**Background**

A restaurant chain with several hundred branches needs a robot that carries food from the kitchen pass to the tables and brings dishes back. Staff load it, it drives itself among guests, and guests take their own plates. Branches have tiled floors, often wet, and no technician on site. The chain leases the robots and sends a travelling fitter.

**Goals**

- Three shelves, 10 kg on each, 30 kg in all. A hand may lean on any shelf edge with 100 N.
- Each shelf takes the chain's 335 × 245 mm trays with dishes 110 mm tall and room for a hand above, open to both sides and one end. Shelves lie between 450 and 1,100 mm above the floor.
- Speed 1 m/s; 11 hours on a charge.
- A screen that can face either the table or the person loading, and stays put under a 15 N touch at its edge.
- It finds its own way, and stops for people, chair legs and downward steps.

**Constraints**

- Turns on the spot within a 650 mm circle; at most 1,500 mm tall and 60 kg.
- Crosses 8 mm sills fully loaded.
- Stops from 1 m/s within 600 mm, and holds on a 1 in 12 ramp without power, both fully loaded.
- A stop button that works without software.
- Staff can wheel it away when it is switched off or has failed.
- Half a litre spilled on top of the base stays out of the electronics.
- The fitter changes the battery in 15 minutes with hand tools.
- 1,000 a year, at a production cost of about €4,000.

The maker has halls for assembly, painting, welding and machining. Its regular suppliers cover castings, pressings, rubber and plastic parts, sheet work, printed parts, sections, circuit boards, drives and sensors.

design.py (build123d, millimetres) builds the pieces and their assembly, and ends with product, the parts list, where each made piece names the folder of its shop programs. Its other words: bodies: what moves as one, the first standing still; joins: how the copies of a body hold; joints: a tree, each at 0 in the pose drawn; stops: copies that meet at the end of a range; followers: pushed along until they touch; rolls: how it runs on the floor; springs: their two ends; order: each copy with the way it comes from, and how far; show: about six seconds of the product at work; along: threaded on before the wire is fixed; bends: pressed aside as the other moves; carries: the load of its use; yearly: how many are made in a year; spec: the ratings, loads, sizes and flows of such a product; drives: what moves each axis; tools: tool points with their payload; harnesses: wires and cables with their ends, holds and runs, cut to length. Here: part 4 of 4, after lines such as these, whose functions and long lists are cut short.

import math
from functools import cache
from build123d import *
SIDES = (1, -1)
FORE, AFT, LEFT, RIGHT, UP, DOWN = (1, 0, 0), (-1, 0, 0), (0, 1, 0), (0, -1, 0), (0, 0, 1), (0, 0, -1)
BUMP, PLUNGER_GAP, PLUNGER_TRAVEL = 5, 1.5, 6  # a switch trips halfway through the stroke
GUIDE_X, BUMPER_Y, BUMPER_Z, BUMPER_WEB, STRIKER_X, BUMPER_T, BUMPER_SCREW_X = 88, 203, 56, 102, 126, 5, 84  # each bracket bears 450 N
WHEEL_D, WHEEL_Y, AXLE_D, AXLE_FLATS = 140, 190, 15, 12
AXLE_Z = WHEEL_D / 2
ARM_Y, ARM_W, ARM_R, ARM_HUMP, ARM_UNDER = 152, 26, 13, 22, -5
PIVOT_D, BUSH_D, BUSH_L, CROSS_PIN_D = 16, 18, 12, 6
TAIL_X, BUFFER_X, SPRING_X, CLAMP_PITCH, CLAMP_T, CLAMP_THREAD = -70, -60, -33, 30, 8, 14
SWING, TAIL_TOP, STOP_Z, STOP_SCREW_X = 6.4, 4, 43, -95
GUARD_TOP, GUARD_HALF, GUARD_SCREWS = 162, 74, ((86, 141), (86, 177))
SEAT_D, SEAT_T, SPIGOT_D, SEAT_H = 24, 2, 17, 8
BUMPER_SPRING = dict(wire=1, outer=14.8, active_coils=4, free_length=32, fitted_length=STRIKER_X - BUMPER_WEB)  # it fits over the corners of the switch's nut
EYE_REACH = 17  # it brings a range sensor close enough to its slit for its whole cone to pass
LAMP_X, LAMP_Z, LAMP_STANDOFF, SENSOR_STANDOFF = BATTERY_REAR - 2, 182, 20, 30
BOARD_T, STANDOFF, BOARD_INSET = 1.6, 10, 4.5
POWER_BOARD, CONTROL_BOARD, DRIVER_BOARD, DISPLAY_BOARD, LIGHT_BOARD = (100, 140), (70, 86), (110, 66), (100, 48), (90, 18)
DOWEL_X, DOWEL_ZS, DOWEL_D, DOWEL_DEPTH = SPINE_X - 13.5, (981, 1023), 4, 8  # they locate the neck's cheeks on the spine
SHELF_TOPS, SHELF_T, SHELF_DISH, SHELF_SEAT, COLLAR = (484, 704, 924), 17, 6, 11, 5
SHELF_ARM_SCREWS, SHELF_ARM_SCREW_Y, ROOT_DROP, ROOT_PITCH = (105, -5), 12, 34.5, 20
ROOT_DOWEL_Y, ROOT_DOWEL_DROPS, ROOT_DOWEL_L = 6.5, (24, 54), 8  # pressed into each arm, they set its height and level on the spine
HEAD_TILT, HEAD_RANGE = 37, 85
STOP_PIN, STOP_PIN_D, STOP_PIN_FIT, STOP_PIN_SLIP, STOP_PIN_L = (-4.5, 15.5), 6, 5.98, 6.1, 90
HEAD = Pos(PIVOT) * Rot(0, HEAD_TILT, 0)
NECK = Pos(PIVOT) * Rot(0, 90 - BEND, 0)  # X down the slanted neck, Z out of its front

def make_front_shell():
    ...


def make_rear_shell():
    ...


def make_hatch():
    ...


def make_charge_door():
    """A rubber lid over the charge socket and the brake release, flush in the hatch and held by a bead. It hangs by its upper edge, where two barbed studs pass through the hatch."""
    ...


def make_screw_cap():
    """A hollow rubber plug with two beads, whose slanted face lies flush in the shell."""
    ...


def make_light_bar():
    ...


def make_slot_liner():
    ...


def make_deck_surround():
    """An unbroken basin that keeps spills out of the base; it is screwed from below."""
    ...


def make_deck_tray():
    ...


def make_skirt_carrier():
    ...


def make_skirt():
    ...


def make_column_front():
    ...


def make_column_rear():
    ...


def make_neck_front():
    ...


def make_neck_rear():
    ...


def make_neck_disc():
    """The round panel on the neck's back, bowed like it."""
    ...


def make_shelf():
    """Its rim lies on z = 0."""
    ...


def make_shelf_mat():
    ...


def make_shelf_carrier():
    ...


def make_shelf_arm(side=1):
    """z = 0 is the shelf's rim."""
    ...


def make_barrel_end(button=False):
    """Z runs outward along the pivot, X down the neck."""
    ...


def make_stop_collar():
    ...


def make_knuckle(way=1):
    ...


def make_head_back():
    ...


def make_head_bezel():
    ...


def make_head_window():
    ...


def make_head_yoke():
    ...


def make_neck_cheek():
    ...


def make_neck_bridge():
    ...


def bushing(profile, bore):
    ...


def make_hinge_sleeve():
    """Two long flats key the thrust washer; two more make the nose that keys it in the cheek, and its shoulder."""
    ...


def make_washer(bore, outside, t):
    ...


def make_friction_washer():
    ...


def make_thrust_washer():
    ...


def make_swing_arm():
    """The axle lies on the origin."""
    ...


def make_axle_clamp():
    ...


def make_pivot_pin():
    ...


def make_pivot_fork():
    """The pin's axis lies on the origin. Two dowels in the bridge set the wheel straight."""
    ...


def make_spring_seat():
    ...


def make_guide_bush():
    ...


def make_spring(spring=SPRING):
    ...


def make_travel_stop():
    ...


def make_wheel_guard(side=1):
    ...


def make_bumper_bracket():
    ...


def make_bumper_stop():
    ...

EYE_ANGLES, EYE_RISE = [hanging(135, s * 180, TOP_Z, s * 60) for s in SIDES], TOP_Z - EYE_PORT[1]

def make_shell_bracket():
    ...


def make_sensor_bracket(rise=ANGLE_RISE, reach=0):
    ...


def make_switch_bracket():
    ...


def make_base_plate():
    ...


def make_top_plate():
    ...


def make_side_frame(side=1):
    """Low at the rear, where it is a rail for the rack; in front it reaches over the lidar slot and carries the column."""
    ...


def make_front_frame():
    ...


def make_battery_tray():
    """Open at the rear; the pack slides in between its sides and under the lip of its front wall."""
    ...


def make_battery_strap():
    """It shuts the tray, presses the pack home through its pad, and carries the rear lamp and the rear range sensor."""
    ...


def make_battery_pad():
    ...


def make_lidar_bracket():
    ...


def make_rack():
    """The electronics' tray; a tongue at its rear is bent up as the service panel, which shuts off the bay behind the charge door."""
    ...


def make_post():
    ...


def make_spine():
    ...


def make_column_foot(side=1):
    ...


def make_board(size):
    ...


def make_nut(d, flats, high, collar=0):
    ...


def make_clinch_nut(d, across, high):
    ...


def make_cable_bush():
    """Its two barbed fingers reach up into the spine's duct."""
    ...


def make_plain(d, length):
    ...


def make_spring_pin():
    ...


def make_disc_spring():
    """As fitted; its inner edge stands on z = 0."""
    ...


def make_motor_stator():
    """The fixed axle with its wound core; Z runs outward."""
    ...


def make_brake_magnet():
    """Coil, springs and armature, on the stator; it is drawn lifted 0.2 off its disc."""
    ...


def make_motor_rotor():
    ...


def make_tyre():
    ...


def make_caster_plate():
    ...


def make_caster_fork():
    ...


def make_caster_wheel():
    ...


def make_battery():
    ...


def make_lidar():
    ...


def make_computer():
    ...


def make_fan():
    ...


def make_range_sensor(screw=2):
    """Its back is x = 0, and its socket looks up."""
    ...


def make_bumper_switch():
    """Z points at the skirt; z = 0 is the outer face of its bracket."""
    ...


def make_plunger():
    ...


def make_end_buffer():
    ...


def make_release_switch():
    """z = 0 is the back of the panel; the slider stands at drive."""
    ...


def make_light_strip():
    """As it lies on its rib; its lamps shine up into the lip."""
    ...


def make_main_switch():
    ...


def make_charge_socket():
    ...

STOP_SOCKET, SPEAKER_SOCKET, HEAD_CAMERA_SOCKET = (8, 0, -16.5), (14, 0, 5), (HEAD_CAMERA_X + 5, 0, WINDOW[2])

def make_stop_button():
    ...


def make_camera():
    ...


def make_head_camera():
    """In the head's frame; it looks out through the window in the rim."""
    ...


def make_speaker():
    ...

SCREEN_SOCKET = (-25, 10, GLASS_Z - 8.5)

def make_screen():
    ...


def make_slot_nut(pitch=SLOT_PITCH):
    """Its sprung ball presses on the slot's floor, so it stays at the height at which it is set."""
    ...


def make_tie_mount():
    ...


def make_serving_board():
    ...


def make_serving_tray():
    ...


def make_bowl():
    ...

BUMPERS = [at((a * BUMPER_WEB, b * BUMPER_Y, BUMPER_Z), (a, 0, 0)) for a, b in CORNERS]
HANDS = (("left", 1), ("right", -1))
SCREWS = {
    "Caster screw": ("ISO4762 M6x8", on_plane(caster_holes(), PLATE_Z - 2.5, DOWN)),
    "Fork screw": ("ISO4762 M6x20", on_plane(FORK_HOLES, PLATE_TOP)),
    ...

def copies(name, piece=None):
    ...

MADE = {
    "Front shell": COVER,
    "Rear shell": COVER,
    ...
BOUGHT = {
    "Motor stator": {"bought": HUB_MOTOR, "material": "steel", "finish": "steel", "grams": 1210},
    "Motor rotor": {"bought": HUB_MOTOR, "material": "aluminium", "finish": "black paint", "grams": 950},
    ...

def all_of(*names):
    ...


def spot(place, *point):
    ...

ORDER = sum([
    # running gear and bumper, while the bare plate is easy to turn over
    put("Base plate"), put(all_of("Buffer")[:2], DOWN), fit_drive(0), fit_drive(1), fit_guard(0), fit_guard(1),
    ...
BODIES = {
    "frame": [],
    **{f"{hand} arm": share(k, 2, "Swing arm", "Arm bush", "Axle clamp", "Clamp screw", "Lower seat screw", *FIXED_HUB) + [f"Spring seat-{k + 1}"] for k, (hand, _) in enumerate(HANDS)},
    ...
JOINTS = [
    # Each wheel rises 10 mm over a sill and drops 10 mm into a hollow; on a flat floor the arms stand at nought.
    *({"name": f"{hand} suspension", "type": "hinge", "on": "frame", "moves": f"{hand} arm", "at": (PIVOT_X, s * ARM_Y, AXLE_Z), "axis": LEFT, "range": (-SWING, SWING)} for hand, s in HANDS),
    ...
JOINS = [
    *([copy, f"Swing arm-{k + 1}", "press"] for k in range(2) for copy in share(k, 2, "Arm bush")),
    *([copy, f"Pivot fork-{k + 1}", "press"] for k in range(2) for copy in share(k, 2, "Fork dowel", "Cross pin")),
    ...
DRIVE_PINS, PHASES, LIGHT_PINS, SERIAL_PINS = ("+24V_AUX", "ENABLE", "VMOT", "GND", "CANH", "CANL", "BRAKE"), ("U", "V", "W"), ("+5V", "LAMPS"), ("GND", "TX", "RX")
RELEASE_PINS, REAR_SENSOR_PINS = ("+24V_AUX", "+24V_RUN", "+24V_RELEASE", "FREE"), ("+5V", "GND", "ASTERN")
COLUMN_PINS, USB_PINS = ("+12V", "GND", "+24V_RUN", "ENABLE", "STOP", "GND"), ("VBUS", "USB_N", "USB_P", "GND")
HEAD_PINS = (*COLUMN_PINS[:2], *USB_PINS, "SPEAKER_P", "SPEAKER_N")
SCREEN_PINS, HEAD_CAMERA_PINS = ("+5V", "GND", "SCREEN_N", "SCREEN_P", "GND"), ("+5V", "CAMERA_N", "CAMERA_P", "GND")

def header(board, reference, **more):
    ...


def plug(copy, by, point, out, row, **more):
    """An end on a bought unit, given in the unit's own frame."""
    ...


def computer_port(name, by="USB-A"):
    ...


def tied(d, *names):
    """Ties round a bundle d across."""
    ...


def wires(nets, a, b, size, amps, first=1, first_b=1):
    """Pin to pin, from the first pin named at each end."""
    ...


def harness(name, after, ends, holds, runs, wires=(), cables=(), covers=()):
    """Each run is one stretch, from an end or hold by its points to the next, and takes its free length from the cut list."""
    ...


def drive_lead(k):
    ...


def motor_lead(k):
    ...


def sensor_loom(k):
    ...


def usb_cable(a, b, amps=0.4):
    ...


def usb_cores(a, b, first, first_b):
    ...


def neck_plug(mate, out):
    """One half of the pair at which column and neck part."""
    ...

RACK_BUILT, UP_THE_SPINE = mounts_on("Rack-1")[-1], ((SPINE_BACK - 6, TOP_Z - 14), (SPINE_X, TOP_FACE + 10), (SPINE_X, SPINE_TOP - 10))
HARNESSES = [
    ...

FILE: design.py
    harness("Rear light lead", "Strap screw-2",
            {"ctl": header("Control board-1", "J5"), "lamp": header("Light board-1", "J1"), "sensor": plug("Rear sensor-1", "JST GH 3", (3.5, 0, 6), UP, LEFT)},
            {**tied(3, "rack light"), **tied(2, "strap")},
            [["ctl", "rack light"], ["rack light", (-218, -74, 232), (-228, -30, 216), "lamp"], ["rack light", (-220, -78, 228), (-220, -35, 205), "strap"], ["strap", (-222, -15, 142), "sensor"]],
            wires(LIGHT_PINS, "ctl", "lamp", "AWG26", 0.12) + wires(REAR_SENSOR_PINS, "ctl", "sensor", "AWG28", 0.03, 3)),
    harness("Lidar cable", "Rack screw-2", {"pc": computer_port("lidar"), "lidar": plug("Lidar-1", "mould", (-31, 20, 10), AFT, LEFT)}, tied(3.2, "frame lidar", "front lidar"),
            [["pc", "frame lidar"], ["frame lidar", (98, 62, 257), "front lidar"], ["front lidar", (109, 52, 175), "lidar"]], cables=usb_cable("pc", "lidar")),
    *(lead(k) for lead in (drive_lead, motor_lead, sensor_loom) for k in range(2)),
    harness("Camera cable", "Camera screw-4", {"pc": computer_port("camera"), "camera": plug("Depth camera-1", "USB-C", (-19, -2, 0), AFT, LEFT)},
            tied(3.2, "top camera", "cheek camera"),
            [["pc", "top camera"], ["top camera", *((x, 6, z) for x, z in UP_THE_SPINE), "cheek camera"], ["cheek camera", (170, 15, 1102), "camera"]], cables=usb_cable("pc", "camera")),
    harness("Column loom", "Foot nut-4", {"pwr": header("Power board-1", "J8"), "pc": computer_port("head"), "neck": neck_plug("Neck loom", DOWN)}, tied(6, "top column"),
            [["top column", *((x, -5, z) for x, z in UP_THE_SPINE), "neck"], ["pwr", "top column"], ["pc", "top column"]],
            wires(COLUMN_PINS[:2], "pwr", "neck", "AWG24", 0.8) + wires(COLUMN_PINS[2:], "pwr", "neck", "AWG24", 0.6, 3, 3), usb_cores("pc", "neck", 1, 7), {0: "braid"}),

    harness("Neck loom", "Bridge screw-6",
            {"neck": neck_plug("Column loom", UP), "head": header("Display board-1", "J1"),
             "stop": plug("Stop button-1", "JST PH 4", STOP_SOCKET, FORE, LEFT), "speaker": plug("Speaker-1", "JST PH 2", SPEAKER_SOCKET, FORE, LEFT)},
            {**tied(6, "cheek column", "bridge", "yoke"), **tied(2.5, "cheek stop")},
            [["neck", "cheek column"], ["bridge", spot(HEAD, 8, 0, 5), spot(HEAD, -2, 0, 32), "yoke"], ["cheek column", "bridge"], ["yoke", "head"],
             ["bridge", spot(NECK, 102, 6, -10), "speaker"], ["cheek column", (160, -34, 1108), (150, -50, 1108), "cheek stop"], ["cheek stop", "stop"]],
            wires(COLUMN_PINS[:2], "neck", "head", "AWG24 silicone", 0.8) + wires(COLUMN_PINS[2:], "neck", "stop", "AWG24", 0.6, 3)
            + wires(HEAD_PINS[6:], "head", "speaker", "AWG26 silicone", 0.4, 7), usb_cores("neck", "head", 7, 3), {1: "braid", 2: "braid"}),
    harness("Screen lead", "Barrel screw-4", {"head": header("Display board-1", "J2"), "screen": plug("Screen-1", "JST GH 5", SCREEN_SOCKET, LEFT, FORE)}, {},
            [["head", spot(HEAD, -52, 45, 52), "screen"]], wires(SCREEN_PINS[:2], "head", "screen", "AWG26", 0.8) + wires(SCREEN_PINS[2:], "head", "screen", "AWG28", 0.02, 3, 3),
            covers={0: "twisted"}),
    harness("Head camera lead", "Barrel screw-4", {"head": header("Display board-1", "J3"), "camera": plug("Head camera-1", "JST GH 4", HEAD_CAMERA_SOCKET, FORE, LEFT)}, {},
            [["head", spot(HEAD, -58, 50, 44), spot(HEAD, -45, 10, 46), "camera"]], wires(HEAD_CAMERA_PINS, "head", "camera", "AWG28", 0.16), covers={0: "twisted"}),
]

if __name__ == "__main__":
    assembly = Compound(children=[
        *copies("Front shell", make_front_shell()),  # Front shell
        *copies("Rear shell", make_rear_shell()),  # Rear shell
        *copies("Hatch", make_hatch()),  # Hatch
        *copies("Screw cap", make_screw_cap()),  # Screw cap
        *copies("Light bar", make_light_bar()),  # Light bar
        *copies("Slot liner", make_slot_liner()),  # Slot liner
        *copies("Deck surround", make_deck_surround()),  # Deck surround
        *copies("Deck tray", make_deck_tray()),  # Deck tray
        *copies("Skirt carrier", make_skirt_carrier()),  # Skirt carrier
        *copies("Skirt", make_skirt()),  # Skirt
        *copies("Column front", make_column_front()),  # Column front
        *copies("Column rear", make_column_rear()),  # Column rear
        *copies("Neck front", make_neck_front()),  # Neck front
        *copies("Neck rear", make_neck_rear()),  # Neck rear
        *copies("Neck disc", make_neck_disc()),  # Neck disc
        *copies("Shelf", make_shelf()),  # Shelf
        *copies("Shelf mat", make_shelf_mat()),  # Shelf mat
        *copies("Shelf carrier", make_shelf_carrier()),  # Shelf carrier
        *copies("Shelf arm left", make_shelf_arm()),  # Shelf arm left
        *copies("Shelf arm right", make_shelf_arm(-1)),  # Shelf arm right
        *copies("Barrel end left", make_barrel_end()),  # Barrel end left
        *copies("Barrel end right", make_barrel_end(button=True)),  # Barrel end right
        *copies("Stop collar", make_stop_collar()),  # Stop collar
        *copies("Knuckle front", make_knuckle()),  # Knuckle front
        *copies("Knuckle rear", make_knuckle(-1)),  # Knuckle rear
        *copies("Head back", make_head_back()),  # Head back
        *copies("Head bezel", make_head_bezel()),  # Head bezel
        *copies("Head window", make_head_window()),  # Head window
        *copies("Head yoke", make_head_yoke()),  # Head yoke
        *copies("Neck cheek", make_neck_cheek()),  # Neck cheek
        *copies("Neck bridge", make_neck_bridge()),  # Neck bridge
        *copies("Hinge sleeve", make_hinge_sleeve()),  # Hinge sleeve
        *copies("Friction washer", make_friction_washer()),  # Friction washer
        *copies("Thrust washer", make_thrust_washer()),  # Thrust washer
        *copies("Swing arm", make_swing_arm()),  # Swing arm
        *copies("Axle clamp", make_axle_clamp()),  # Axle clamp
        *copies("Pivot fork", make_pivot_fork()),  # Pivot fork
        *copies("Pivot pin", make_pivot_pin()),  # Pivot pin
        *copies("Spring seat", make_spring_seat()),  # Spring seat
        *copies("Guide bush", make_guide_bush()),  # Guide bush
        *copies("Wheel spring", make_spring()),  # Wheel spring
        *copies("Bumper spring", make_spring(BUMPER_SPRING)),  # Bumper spring
        *copies("Travel stop", make_travel_stop()),  # Travel stop
        *copies("Wheel guard left", make_wheel_guard()),  # Wheel guard left
        *copies("Wheel guard right", make_wheel_guard(-1)),  # Wheel guard right
        *copies("Bumper bracket", make_bumper_bracket()),  # Bumper bracket
        *copies("Bumper stop", make_bumper_stop()),  # Bumper stop
        *copies("Shell bracket", make_shell_bracket()),  # Shell bracket
        *copies("Sensor bracket", make_sensor_bracket()),  # Sensor bracket
        *copies("Long sensor bracket", make_sensor_bracket(EYE_RISE, EYE_REACH)),  # Long sensor bracket
        *copies("Switch bracket", make_switch_bracket()),  # Switch bracket
        *copies("Base plate", make_base_plate()),  # Base plate
        *copies("Top plate", make_top_plate()),  # Top plate
        *copies("Side frame left", make_side_frame()),  # Side frame left
        *copies("Side frame right", make_side_frame(-1)),  # Side frame right
        *copies("Front frame", make_front_frame()),  # Front frame
        *copies("Battery tray", make_battery_tray()),  # Battery tray
        *copies("Battery strap", make_battery_strap()),  # Battery strap
        *copies("Battery pad", make_battery_pad()),  # Battery pad
        *copies("Lidar bracket", make_lidar_bracket()),  # Lidar bracket
        *copies("Rack", make_rack()),  # Rack
        *copies("Post", make_post()),  # Post
        *copies("Spine", make_spine()),  # Spine
        *copies("Column foot left", make_column_foot()),  # Column foot left
        *copies("Column foot right", make_column_foot(-1)),  # Column foot right
        *copies("Power board", make_board(POWER_BOARD)),  # Power board
        *copies("Control board", make_board(CONTROL_BOARD)),  # Control board
        *copies("Driver board", make_board(DRIVER_BOARD)),  # Driver board
        *copies("Display board", make_board(DISPLAY_BOARD)),  # Display board
        *copies("Light board", make_board(LIGHT_BOARD)),  # Light board
        *copies("Charge door", make_charge_door()),  # Charge door
        *copies("Motor stator", make_motor_stator()),  # Motor stator
        *copies("Motor rotor", make_motor_rotor()),  # Motor rotor
        *copies("Tyre", make_tyre()),  # Tyre
        *copies("Motor encoder", make_washer(22, 56, 4)),  # Motor encoder
        *copies("Brake magnet", make_brake_magnet()),  # Brake magnet
        *copies("Brake disc", make_washer(42, 70, 3.8)),  # Brake disc
        *copies("Hub bearing inner", make_washer(AXLE_D, 23.4, 8.8)),  # Hub bearing inner
        *copies("Hub bearing outer", make_washer(23.5, 32, 9)),  # Hub bearing outer
        *copies("Caster plate", make_caster_plate()),  # Caster plate
        *copies("Caster fork", make_caster_fork()),  # Caster fork
        *copies("Caster wheel", make_caster_wheel()),  # Caster wheel
        *copies("Arm bush", bushing(((BUSH_D / 2, 1 - BUSH_L), (BUSH_D / 2, 0), (12, 0), (12, 1)), PIVOT_D + 0.03)),  # Arm bush
        *copies("Cross pin", make_spring_pin()),  # Cross pin
        *copies("Foot nut", make_nut(8, 13, 6.8, 2.4)),  # Foot nut
        *copies("Buffer", make_plain(10, 5)),  # Buffer
        *copies("Bumper buffer", make_end_buffer()),  # Bumper buffer
        *copies("Bumper switch", make_bumper_switch()),  # Bumper switch
        *copies("Bumper plunger", make_plunger()),  # Bumper plunger
        *copies("Bumper nut", make_nut(8, 11, 3)),  # Bumper nut
        *copies("Battery", make_battery()),  # Battery
        *copies("Lidar", make_lidar()),  # Lidar
        *copies("Range sensor", make_range_sensor()),  # Range sensor
        *copies("Cliff sensor", make_range_sensor(3)),  # Cliff sensor
        *copies("Rear sensor", make_range_sensor(3)),  # Rear sensor
        *copies("Light strip", make_light_strip()),  # Light strip
        *copies("Main switch", make_main_switch()),  # Main switch
        *copies("Release switch", make_release_switch()),  # Release switch
        *copies("Charge socket", make_charge_socket()),  # Charge socket
        *copies("Computer", make_computer()),  # Computer
        *copies("Fan", make_fan()),  # Fan
        *copies("Rack standoff", make_washer(3, 4.2, STANDOFF)),  # Rack standoff
        *copies("Driver standoff", make_washer(3, 4.2, STANDOFF)),  # Driver standoff
        *copies("Sensor standoff", make_washer(3, 4.2, SENSOR_STANDOFF)),  # Sensor standoff
        *copies("Lamp standoff", make_washer(3, 4.2, LAMP_STANDOFF)),  # Lamp standoff
        *copies("Tie mount", make_tie_mount()),  # Tie mount
        *copies("Slot nut", make_slot_nut()),  # Slot nut
        *copies("Root nut", make_slot_nut(ROOT_PITCH)),  # Root nut
        *copies("Carrier nut", make_clinch_nut(5, 8.7, 2)),  # Carrier nut
        *copies("Sheet nut", make_clinch_nut(4, 7.9, 2)),  # Sheet nut
        *copies("Socket nut", make_clinch_nut(3, 6.3, 1.5)),  # Socket nut
        *copies("Cable bush", make_cable_bush()),  # Cable bush
        *copies("Speaker", make_speaker()),  # Speaker
        *copies("Depth camera", make_camera()),  # Depth camera
        *copies("Stop button", make_stop_button()),  # Stop button
        *copies("Stop nut", make_nut(16, 19, 3)),  # Stop nut
        *copies("Screen", make_screen()),  # Screen
        *copies("Head camera", make_head_camera()),  # Head camera
        *copies("Disc spring", make_disc_spring()),  # Disc spring
        *copies("Hinge washer", make_washer(5.3, 15, 1.2)),  # Hinge washer
        *copies("Cheek dowel", make_plain(DOWEL_D, 12)),  # Cheek dowel
        *copies("Fork dowel", make_plain(DOWEL_D, 12)),  # Fork dowel
        *copies("Root dowel", make_plain(DOWEL_D, ROOT_DOWEL_L)),  # Root dowel
        *copies("Stop pin", make_plain(STOP_PIN_D, STOP_PIN_L)),  # Stop pin
        *copies("Serving board", make_serving_board()),  # Serving board
        *copies("Serving tray", make_serving_tray()),  # Serving tray
        *copies("Bowl", make_bowl()),  # Bowl
        *copies("Caster screw"),  # Caster screw
        *copies("Fork screw"),  # Fork screw
        *copies("Clamp screw"),  # Clamp screw
        *copies("Travel screw"),  # Travel screw
        *copies("Lower seat screw"),  # Lower seat screw
        *copies("Upper seat screw"),  # Upper seat screw
        *copies("Guard screw"),  # Guard screw
        *copies("Bumper screw"),  # Bumper screw
        *copies("Bumper stop screw"),  # Bumper stop screw
        *copies("Guide screw"),  # Guide screw
        *copies("Tray screw"),  # Tray screw
        *copies("Strap screw"),  # Strap screw
        *copies("Frame screw"),  # Frame screw
        *copies("Front frame screw"),  # Front frame screw
        *copies("Liner screw"),  # Liner screw
        *copies("Lidar screw"),  # Lidar screw
        *copies("Low bracket screw"),  # Low bracket screw
        *copies("High bracket screw"),  # High bracket screw
        *copies("Nose bracket screw"),  # Nose bracket screw
        *copies("Sensor screw"),  # Sensor screw
        *copies("Rear sensor screw"),  # Rear sensor screw
        *copies("Cliff screw"),  # Cliff screw
        *copies("Post screw"),  # Post screw
        *copies("Top screw"),  # Top screw
        *copies("Rack screw"),  # Rack screw
        *copies("Rack board screw"),  # Rack board screw
        *copies("Driver screw"),  # Driver screw
        *copies("Light screw"),  # Light screw
        *copies("Computer screw"),  # Computer screw
        *copies("Fan screw"),  # Fan screw
        *copies("Socket screw"),  # Socket screw
        *copies("Release screw"),  # Release screw
        *copies("Spine screw"),  # Spine screw
        *copies("Foot bolt"),  # Foot bolt
        *copies("Foot screw"),  # Foot screw
        *copies("Cheek screw"),  # Cheek screw
        *copies("Root screw"),  # Root screw
        *copies("Carrier screw"),  # Carrier screw
        *copies("Shelf screw"),  # Shelf screw
        *copies("Deck screw"),  # Deck screw
        *copies("Shell screw"),  # Shell screw
        *copies("Column screw"),  # Column screw
        *copies("Neck screw"),  # Neck screw
        *copies("Bridge screw"),  # Bridge screw
        *copies("Speaker screw"),  # Speaker screw
        *copies("Camera screw"),  # Camera screw
        *copies("Barrel screw"),  # Barrel screw
        *copies("Hinge screw"),  # Hinge screw
        *copies("Head camera screw"),  # Head camera screw
        *copies("Yoke screw"),  # Yoke screw
        *copies("Display screw"),  # Display screw
        *copies("Bezel screw"),  # Bezel screw
        *copies("Knuckle screw"),  # Knuckle screw
    ])

product = {
    "name": "Restaurant serving robot",
    "yearly": 1000,
    "pieces": {
        **{name: {"folder": name.lower().replace(" ", "_"), "material": material, "finish": finish} for name, (material, finish) in MADE.items()},
        **BOUGHT,
        **{name: {"bought": standard} for name, (standard, _) in SCREWS.items()},
    },
    "bodies": BODIES,
    "joins": JOINS,
    "joints": JOINTS,
    "stops": [
        *({"joint": f"{hand} suspension", "at": way * SWING, "between": [f"Swing arm-{k}", f"Buffer-{k + 1 - way}"]} for k, (hand, _) in enumerate(HANDS, 1) for way in SIDES),
        *({"joint": "bumper", "at": way * BUMP, "between": ["Skirt carrier-1", "Guide bush-1"]} for way in SIDES),
        *({"joint": f"plunger {k}", "at": end, "between": [f"Bumper plunger-{k}", f"Bumper switch-{k}"]} for k in range(1, 5) for end in (-PLUNGER_TRAVEL, 0)),
        *({"joint": "head tilt", "at": end, "between": ["Stop pin-1", "Neck cheek-1"]} for end in (-HEAD_RANGE, 0)),
    ],
    "followers": [{"joint": f"plunger {k}", "between": [f"Bumper plunger-{k}", "Skirt carrier-1"], "toward": 1} for k in range(1, 5)],
    "bends": [[copy, "Skirt carrier-1"] for copy in all_of("Bumper buffer")],
    "springs": [
        *({"copy": f"Wheel spring-{k}", "from": [f"{hand} arm", (SPRING_X, s * ARM_Y, AXLE_Z + ARM_R + SEAT_T)], "to": ["frame", (SPRING_X, s * ARM_Y, GUARD_TOP - 2 - SEAT_T)]}
          for k, (hand, s) in enumerate(HANDS, 1)),
        *({"copy": f"Bumper spring-{k}", "from": ["frame", spot(place, 0, 0, 0)], "to": ["bumper", spot(place, 0, 0, STRIKER_X - BUMPER_WEB)]} for k, place in enumerate(BUMPERS, 1)),
    ],
    "drives": [{"joint": f"{hand} wheel", "by": [f"Motor stator-{k}", f"Motor rotor-{k}"], "rated": 5, "peak": 10, "speed": 820, "brake": True} for k, (hand, _) in enumerate(HANDS, 1)],
    "rolls": {"along": FORE, "wheels": [["left wheel", "Tyre-1"], ["right wheel", "Tyre-2"], *([f"caster {k}", f"Caster wheel-{k}"] for k in range(1, 5))]},
    "tools": [{"on": f"Shelf-{k}", "at": (-10, 0, top), "payload_kg": 10} for k, top in enumerate(SHELF_TOPS, 1)],
    "carries": [{"on": [copy], "newtons": 100} for copy in all_of("Shelf")],
    "harnesses": HARNESSES,
    "order": ORDER,
    "show": [
        {"light": True, "seconds": 0.4},
        {"move": {"roll": 600}, "seconds": 2},
        {"move": {"head tilt": -HEAD_RANGE}, "seconds": 1.2},
        {"move": {"head tilt": 0}, "seconds": 1.2},
        {"move": {"roll": 0}, "seconds": 2},
    ],
    "spec": {"size": [518, 494, 1300], "grams": 52000, "volts": 25.2, "run_hours": 11},
}
